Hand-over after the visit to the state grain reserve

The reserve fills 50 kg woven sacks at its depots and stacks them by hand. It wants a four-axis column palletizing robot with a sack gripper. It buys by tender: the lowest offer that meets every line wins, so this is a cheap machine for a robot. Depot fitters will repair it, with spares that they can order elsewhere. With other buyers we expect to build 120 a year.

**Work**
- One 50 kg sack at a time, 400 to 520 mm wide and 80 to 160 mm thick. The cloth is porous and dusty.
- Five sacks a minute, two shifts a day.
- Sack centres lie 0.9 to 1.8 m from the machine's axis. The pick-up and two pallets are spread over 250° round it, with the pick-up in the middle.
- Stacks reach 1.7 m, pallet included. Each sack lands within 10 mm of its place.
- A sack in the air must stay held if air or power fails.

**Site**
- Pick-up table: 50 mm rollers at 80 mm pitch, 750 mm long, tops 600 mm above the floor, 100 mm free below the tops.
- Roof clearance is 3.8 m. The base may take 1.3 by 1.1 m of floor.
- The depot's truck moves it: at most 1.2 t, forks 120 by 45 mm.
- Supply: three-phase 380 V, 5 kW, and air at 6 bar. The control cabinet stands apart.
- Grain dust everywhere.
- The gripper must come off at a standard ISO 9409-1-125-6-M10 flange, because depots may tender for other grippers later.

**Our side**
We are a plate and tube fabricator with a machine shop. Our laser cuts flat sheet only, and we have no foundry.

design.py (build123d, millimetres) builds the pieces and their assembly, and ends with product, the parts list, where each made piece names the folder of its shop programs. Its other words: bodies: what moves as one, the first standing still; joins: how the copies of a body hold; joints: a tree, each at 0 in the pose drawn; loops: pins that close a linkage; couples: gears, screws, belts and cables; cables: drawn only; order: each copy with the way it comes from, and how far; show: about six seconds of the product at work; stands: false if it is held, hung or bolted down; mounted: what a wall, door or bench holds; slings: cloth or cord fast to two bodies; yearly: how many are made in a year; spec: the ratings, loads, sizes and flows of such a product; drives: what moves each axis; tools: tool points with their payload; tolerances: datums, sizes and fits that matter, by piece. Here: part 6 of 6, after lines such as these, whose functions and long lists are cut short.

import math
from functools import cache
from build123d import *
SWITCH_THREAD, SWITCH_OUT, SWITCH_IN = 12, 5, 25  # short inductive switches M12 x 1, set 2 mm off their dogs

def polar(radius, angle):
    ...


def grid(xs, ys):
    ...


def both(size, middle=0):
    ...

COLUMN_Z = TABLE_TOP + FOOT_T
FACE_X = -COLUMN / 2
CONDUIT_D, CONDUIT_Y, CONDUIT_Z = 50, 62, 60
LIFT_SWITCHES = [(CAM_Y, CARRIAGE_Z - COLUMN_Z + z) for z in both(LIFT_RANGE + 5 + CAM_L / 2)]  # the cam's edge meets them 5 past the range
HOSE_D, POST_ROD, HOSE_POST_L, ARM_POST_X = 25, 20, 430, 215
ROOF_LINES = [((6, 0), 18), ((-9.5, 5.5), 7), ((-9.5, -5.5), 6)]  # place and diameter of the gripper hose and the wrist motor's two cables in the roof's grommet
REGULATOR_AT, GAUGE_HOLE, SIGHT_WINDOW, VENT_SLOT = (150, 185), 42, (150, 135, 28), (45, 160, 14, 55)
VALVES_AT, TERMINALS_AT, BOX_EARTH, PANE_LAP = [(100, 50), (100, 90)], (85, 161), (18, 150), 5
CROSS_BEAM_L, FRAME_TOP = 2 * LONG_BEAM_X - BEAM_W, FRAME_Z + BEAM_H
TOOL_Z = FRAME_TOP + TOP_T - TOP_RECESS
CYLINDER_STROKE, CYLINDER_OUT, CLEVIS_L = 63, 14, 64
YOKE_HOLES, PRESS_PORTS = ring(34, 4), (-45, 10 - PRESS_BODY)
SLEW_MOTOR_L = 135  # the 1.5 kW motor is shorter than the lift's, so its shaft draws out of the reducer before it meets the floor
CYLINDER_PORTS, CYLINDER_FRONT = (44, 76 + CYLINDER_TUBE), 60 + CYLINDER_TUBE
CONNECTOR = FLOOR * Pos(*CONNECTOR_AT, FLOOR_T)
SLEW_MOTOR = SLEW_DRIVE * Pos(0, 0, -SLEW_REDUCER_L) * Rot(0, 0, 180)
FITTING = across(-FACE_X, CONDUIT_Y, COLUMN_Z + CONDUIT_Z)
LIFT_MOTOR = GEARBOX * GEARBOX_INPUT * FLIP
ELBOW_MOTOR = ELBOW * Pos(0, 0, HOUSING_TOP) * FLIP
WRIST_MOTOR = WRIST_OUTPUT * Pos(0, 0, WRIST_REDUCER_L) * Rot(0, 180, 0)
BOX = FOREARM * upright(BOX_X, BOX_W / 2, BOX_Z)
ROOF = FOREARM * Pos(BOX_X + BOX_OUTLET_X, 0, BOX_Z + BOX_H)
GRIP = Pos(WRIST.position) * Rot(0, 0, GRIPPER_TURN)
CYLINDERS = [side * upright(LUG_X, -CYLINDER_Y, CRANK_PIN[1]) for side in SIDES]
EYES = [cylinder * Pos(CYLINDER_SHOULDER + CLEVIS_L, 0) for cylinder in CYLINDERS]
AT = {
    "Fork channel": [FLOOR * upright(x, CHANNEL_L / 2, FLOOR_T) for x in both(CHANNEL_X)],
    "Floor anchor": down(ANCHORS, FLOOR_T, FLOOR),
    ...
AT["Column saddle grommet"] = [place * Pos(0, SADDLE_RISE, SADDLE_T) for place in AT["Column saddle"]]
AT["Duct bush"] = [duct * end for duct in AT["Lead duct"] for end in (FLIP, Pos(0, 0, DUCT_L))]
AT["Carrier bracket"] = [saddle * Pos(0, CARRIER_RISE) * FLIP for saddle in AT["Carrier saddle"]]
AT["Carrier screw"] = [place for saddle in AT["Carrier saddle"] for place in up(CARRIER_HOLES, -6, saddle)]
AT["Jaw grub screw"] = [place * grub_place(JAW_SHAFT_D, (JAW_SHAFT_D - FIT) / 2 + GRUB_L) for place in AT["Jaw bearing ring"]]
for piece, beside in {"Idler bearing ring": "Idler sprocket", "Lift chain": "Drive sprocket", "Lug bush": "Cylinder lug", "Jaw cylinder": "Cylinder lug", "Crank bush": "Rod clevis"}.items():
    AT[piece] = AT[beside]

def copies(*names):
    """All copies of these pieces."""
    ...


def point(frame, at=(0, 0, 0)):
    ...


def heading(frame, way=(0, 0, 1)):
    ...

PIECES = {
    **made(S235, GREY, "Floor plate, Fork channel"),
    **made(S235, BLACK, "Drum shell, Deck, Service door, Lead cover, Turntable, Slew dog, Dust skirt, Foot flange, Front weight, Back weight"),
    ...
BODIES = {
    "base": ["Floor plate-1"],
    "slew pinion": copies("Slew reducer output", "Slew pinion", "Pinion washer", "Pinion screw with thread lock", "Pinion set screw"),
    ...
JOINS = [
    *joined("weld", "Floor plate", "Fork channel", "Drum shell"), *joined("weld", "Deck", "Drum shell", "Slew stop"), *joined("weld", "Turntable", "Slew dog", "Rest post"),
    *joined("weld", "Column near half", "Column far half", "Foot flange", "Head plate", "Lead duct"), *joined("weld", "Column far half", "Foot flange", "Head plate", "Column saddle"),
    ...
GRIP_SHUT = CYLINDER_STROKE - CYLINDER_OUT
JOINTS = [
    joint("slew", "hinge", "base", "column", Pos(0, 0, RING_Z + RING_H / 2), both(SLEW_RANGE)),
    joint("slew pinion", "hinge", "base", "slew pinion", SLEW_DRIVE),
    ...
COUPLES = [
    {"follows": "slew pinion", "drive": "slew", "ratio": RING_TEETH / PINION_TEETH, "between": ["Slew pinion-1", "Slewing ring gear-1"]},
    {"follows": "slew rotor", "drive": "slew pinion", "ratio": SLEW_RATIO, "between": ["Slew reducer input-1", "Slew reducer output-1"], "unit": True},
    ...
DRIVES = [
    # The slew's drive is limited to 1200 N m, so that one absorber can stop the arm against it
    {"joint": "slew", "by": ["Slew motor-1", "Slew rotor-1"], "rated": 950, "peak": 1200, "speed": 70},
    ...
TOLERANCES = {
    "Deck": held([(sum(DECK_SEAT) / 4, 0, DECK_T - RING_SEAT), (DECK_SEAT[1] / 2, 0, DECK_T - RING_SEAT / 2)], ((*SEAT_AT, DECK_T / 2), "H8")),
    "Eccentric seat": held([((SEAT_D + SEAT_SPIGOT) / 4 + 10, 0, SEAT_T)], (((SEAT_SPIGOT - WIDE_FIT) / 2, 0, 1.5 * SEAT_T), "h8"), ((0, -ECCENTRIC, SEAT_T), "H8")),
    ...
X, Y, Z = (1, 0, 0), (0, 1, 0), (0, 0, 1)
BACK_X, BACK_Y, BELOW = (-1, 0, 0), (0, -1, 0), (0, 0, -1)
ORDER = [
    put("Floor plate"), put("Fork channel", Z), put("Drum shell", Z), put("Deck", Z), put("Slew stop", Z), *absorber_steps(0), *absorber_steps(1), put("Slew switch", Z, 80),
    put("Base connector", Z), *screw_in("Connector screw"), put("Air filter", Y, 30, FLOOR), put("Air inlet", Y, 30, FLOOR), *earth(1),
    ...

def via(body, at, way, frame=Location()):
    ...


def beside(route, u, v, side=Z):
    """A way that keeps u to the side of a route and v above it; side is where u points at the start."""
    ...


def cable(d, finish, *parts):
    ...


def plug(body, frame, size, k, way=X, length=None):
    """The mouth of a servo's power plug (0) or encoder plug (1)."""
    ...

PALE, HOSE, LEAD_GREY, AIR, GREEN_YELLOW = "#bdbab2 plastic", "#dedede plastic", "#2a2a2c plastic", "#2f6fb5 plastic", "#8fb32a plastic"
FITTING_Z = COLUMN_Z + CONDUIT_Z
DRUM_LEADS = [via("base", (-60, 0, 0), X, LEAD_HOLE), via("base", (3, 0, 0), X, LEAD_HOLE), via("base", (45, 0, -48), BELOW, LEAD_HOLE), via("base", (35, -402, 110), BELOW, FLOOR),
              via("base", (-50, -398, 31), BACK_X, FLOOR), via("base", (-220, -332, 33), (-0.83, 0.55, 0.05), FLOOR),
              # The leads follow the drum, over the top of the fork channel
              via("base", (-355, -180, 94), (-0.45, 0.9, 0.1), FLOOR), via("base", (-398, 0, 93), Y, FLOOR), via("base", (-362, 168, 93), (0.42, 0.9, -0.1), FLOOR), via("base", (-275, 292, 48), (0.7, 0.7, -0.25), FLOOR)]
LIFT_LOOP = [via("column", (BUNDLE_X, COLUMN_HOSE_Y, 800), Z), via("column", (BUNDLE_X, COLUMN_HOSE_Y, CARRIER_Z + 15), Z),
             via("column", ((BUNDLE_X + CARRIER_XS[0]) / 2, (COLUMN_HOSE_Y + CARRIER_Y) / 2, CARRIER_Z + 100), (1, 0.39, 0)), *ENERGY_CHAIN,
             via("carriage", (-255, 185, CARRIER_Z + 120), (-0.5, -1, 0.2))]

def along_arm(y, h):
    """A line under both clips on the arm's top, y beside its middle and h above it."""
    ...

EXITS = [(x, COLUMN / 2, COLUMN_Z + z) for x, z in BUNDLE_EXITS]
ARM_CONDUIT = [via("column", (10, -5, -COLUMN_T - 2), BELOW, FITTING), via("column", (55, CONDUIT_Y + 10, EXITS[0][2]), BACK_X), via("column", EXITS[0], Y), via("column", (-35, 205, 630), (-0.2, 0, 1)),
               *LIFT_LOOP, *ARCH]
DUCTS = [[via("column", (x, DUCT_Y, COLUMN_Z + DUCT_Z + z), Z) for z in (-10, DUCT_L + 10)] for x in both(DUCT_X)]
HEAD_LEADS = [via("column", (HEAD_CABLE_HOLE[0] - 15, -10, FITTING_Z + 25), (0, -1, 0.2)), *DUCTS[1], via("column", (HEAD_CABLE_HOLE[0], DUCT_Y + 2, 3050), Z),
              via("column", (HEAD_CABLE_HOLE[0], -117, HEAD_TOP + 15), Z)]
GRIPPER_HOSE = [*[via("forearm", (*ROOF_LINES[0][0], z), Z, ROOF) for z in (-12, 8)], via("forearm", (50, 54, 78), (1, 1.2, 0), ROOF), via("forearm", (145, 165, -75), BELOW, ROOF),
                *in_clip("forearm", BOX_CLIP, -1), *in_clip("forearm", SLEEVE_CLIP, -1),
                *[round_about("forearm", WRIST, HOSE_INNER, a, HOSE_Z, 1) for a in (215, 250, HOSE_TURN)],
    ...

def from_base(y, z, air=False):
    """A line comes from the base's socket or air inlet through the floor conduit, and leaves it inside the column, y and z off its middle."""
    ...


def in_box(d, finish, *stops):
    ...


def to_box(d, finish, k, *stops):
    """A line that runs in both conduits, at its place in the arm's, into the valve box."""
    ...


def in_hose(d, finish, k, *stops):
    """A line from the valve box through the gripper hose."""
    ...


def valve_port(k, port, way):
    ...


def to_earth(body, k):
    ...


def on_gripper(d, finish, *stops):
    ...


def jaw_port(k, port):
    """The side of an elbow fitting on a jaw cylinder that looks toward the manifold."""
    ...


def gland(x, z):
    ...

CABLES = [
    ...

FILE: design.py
    cable(12, HOSE, [plug("base", SLEW_MOTOR, 130, 0, X, SLEW_MOTOR_L)], beside(DRUM_LEADS, 0, 7), gland(16, 0)),
    cable(7, HOSE, [plug("base", SLEW_MOTOR, 130, 1, X, SLEW_MOTOR_L)], beside(DRUM_LEADS, -7, -5), gland(-16, -6)),
    *[cable(4, HOSE, [via("base", (0, 0, -SWITCH_IN), BELOW, place), via("base", (0.88 * place.position.X, 0.88 * place.position.Y, 305), (-place.position.X, -place.position.Y, -60))],
            [via("base", (60 + 25 * k, -190, 275), (0.6, -0.8, -0.1))], beside(DRUM_LEADS, *offset), gland(-22 + 6 * k, 5)) for k, (place, offset) in enumerate(zip(AT["Slew switch"], ((2, -3), (8, -3), (4, -9))))],
    cable(12, LEAD_GREY, from_base(-14, 8), beside(HEAD_LEADS, -5, 0, X), [plug("column", LIFT_MOTOR, 130, 0, BACK_X)]),
    cable(7, LEAD_GREY, from_base(-4, 18), beside(HEAD_LEADS, 7, 0, X), [via("column", (195, -125, 3200), (1, 0.3, -0.1)), plug("column", LIFT_MOTOR, 130, 1, BACK_X)]),
    *[cable(4, LEAD_GREY, from_base(-16 + 5 * k, -8 - 7 * k), [*[via("column", (100 - 6 * k, y, FITTING_Z - 20), BACK_Y) for y in (10, -70)], via("column", (55, -111 + 6 * k, FITTING_Z - 10), BACK_X)], rise,
            [via("column", (FACE_X + SWITCH_IN + 13, y - 13, COLUMN_Z + z), Y), via("column", (0, 0, -SWITCH_IN), Z, place)])
      for k, ((y, z), place, rise) in enumerate(zip(LIFT_SWITCHES, AT["Lift switch"], ([via("column", (-80, -110, FITTING_Z), (-1, 0, 0.3)), via("column", (-128, -100, 640), Z)], DUCTS[0])))],
    cable(HOSE_D, HOSE, [via("column", (10, -5, 0), BELOW, FITTING)], ARM_CONDUIT),
    *[cable(d, HOSE, from_base(6 + 8 * k, 17 - 4 * k), [via("column", (40, CONDUIT_Y + 14 + 8 * k, EXITS[1][2] - 5), (-1, 0, 0.2)), via("column", (EXITS[1][0] - 5 + 10 * k, *EXITS[1][1:]), Y),
                                                         via("column", (-45 + 10 * k, 200, 690), (-0.2, 0, 1))], beside(LIFT_LOOP, *polar(16.6, 30 * k), Y), along_arm(17 + 8 * k, 4.5),
            [via("carriage", (-1010, 45 + 12 * k, 1890 + 20 * k), (-1, -0.2, 0.15)), plug("carriage", ELBOW_MOTOR, 80, k, BACK_X)]) for k, d in enumerate((8, 6))],
    *[cable(d, LEAD_GREY, to_box(d, LEAD_GREY, 1 + 2 * k, (105, 112 + 9 * k, 72 - 6 * s, (-1, 0.7, 0)))["through"],
            [*[via("forearm", (*at, z), Z, ROOF) for z in (-12, 10)], via("forearm", (-45, 12 * s, 45), BACK_X, ROOF), via("forearm", (-215, 14 * s, 52 + 10 * k), BACK_X, ROOF),
             via("forearm", (-245, 10 * s, 24 + 15 * k), BELOW, ROOF), plug("forearm", WRIST_MOTOR, 60, k, BACK_X)]) for k, ((at, d), s) in enumerate(zip(ROOF_LINES[1:], (1, -1)))],
    cable(18, "#a9a9a9 plastic", GRIPPER_HOSE),
    *[in_hose(6, AIR, k, valve_port(valve, port, Z), (*at, Y)) for k, (valve, port, at) in enumerate(((0, 0, (62, 100, 108)), (0, 1, (78, 110, 104)), (1, 0, (56, 150, 88)), (1, 1, (70, 160, 94))))],
    in_hose(5, LEAD_GREY, 4, (TERMINALS_AT[0] - 6, TERMINALS_AT[1] + 18, 24, Z)),
    to_box(8, AIR, 0, (165, 120, 95, Y), (REGULATOR_AT[0] + 12, REGULATOR_AT[1], 48, BELOW)),
    to_box(8, LEAD_GREY, 2, (125, 115, 120, (-0.6, 1, 0)), (TERMINALS_AT[0] + 5, TERMINALS_AT[1] + 10, 24, BELOW)),
    *[in_box(8, AIR, (REGULATOR_AT[0] - 12, REGULATOR_AT[1] + 10 - 20 * k, 48, Z), (138, 135, 100 - 16 * k, BACK_Y), valve_port(k, 2, BELOW)) for k in (0, 1)],
    in_box(4, LEAD_GREY, (REGULATOR_AT[0] - 23, REGULATOR_AT[1] + 14, 30, BACK_X), (TERMINALS_AT[0] + 12, TERMINALS_AT[1] + 26, 16, BACK_X)),
    cable(4, GREEN_YELLOW, [via("base", (80, -28, 14), X, CONNECTOR)], to_earth("base", 0)),
    cable(4, GREEN_YELLOW, from_base(-4, -2), [via("column", (105, 105, FITTING_Z + 10), Y)], to_earth("column", 1)),
    cable(4, GREEN_YELLOW, from_base(-2, 7), [via("column", (40, CONDUIT_Y + 4, EXITS[1][2] + 4), (-1, 0, 0.2)), via("column", (EXITS[1][0], EXITS[1][1], EXITS[1][2] + 8), Y),
                                             via("column", (-55, 196, 690), (-0.2, 0, 1))], beside(LIFT_LOOP, *polar(15, -27), Y), along_arm(19, 12), [via("carriage", (-985, 50, 1822), (-1, -0.1, -0.25))], to_earth("carriage", 2)),
    cable(4, GREEN_YELLOW, [via("forearm", (TERMINALS_AT[0] - 12, TERMINALS_AT[1] + 28, 8), BACK_X, BOX), via("forearm", (40, 200, 8), BACK_X, BOX)], to_earth("forearm", 3)),
    *[in_box(5, LEAD_GREY, (x + side, y, 48, Z), (x + side * 0.6, y + 35, 70 + 14 * (k % 2), (-side / 100, 1, 0)), (TERMINALS_AT[0] + side / 12, TERMINALS_AT[1] - 24 + 7 * k, 24, BELOW))
      for k, ((x, y), side) in enumerate(grid(VALVES_AT[::-1], both(70)))],
    on_gripper(8, AIR, (-245, 135, 1440, X), (-150, 143, 1385, (1, 0, -0.6)), jaw_port(1, 1)),
    on_gripper(8, AIR, (-245, 122, 1425, X), (-200, 135, 1405, (1, 0.4, -1)), (-40, 146, 1340, X), jaw_port(1, 0)),
    on_gripper(8, AIR, (-257, 75, 1445, BACK_Y), (-235, -90, 1425, (0.4, -1, -0.2)), (-170, -143, 1380, (1, 0, -0.5)), jaw_port(0, 0)),
    on_gripper(8, AIR, (-273, 75, 1445, BACK_Y), (-255, -100, 1420, (0.4, -1, -0.1)), (-200, -158, 1385, (1, 0, -0.7)), (-90, -152, 1340, X), jaw_port(0, 1)),
    *[cable(4, AIR, [via(f"barrel {k + 1}", at, way, CYLINDERS[k]) for at, way in (((CYLINDER_PORTS[1], 8, 44), Y), ((110, 30, 50), BACK_X), ((CYLINDER_PORTS[0], 8, 54), BACK_Y))]) for k in (0, 1)],
    on_gripper(8, AIR, (-245, 92, 1425, X), (-205, 65, 1405, (0.6, -1, -0.7)), (-120, 42, 1375, X), (14, 45, 1366, X), (41, 18, FRAME_TOP + PRESS_PORTS[0], BACK_Y)),
    on_gripper(8, AIR, (-245, 82, 1440, X), (-205, 20, 1410, (0.1, -1, -0.7)), (-120, -42, 1345, (1, 0, -0.4)), (8, -42, 1255, X), (35, -15, FRAME_TOP + PRESS_PORTS[1], Y), (35, -6, FRAME_TOP + PRESS_PORTS[1], Y)),
    on_gripper(4, LEAD_GREY, (38, -125, 1385, X), (127, -142, 1405, (1, 0, 1)), (147, -136, 1435, (0.3, 0.2, 1)), (157, -155, 1452, BACK_Y)),
    on_gripper(4, LEAD_GREY, (60, 69.5, 1385, BACK_Y), (165, 45, 1388, X), (218, -20, 1420, (0, -1, 0.4)), (195, -155, 1445, BACK_Y)),
    on_gripper(4, LEAD_GREY, (27, 18, 1330, X), (160, 15, 1375, (1, 0, 0.3)), (208, -40, 1420, (0, -1, 0.5)), (180, -155, 1445, BACK_Y)),
    on_gripper(5, LEAD_GREY, (122, -155, 1433, Y), (90, -122, 1430, (-1, 0.2, 0)), (0, -105, 1429, BACK_X), (-125, 20, 1429, (-0.3, 1, 0)), (-175, 150, 1430, (-1, 0.8, 0)), (-240, 172, 1445, BACK_X), (-265, 145, 1445, BACK_Y)),
]

product = {
    "name": "Four-axis column palletizing robot with sack gripper",
    "yearly": 120,
    "pieces": PIECES,
    "bodies": BODIES,
    "joins": JOINS,
    "joints": JOINTS,
    "loops": [{"between": [f"rod {k + 1}", f"jaw {k + 1}"], "at": point(EYES[k]), "axis": heading(EYES[k])} for k in (0, 1)],
    "couples": COUPLES,
    "drives": DRIVES,
    "tools": [{"on": "Tool flange-1", "at": point(GRIP, (0, 0, TOOL_Z)), "payload_kg": 50}],  # the sack lies on the fingers, under this point
    "slings": [[name, "column", "carriage"] for name in copies("Lower bellows", "Upper bellows")],
    "cables": CABLES,
    "order": ORDER,
    "show": [
        {"move": {"lift": -550, "elbow": 45, "wrist": -42, "grip 1": -CYLINDER_OUT, "grip 2": -CYLINDER_OUT}, "seconds": 1.1},
        {"move": {"grip 1": GRIP_SHUT, "grip 2": GRIP_SHUT, "press": 80}, "seconds": 0.5},
        {"move": {"lift": 650}, "seconds": 2.2},
        {"move": {"slew": 100, "elbow": 110, "wrist": 90}, "seconds": 2.4},
        {"move": {"lift": 400}, "seconds": 0.6},
        {"move": {"grip 1": -CYLINDER_OUT, "grip 2": -CYLINDER_OUT, "press": 0}, "seconds": 0.5},
    ],
    "tolerances": TOLERANCES,
    "stands": False,
    "mounted": copies("Floor plate", "Floor anchor"),
    "spec": {"grams": 1115000, "size": [None, None, 3400], "volts": 380, "watts": 5000, "mates": [["Tool flange-1", "PCD 125"]]},
}
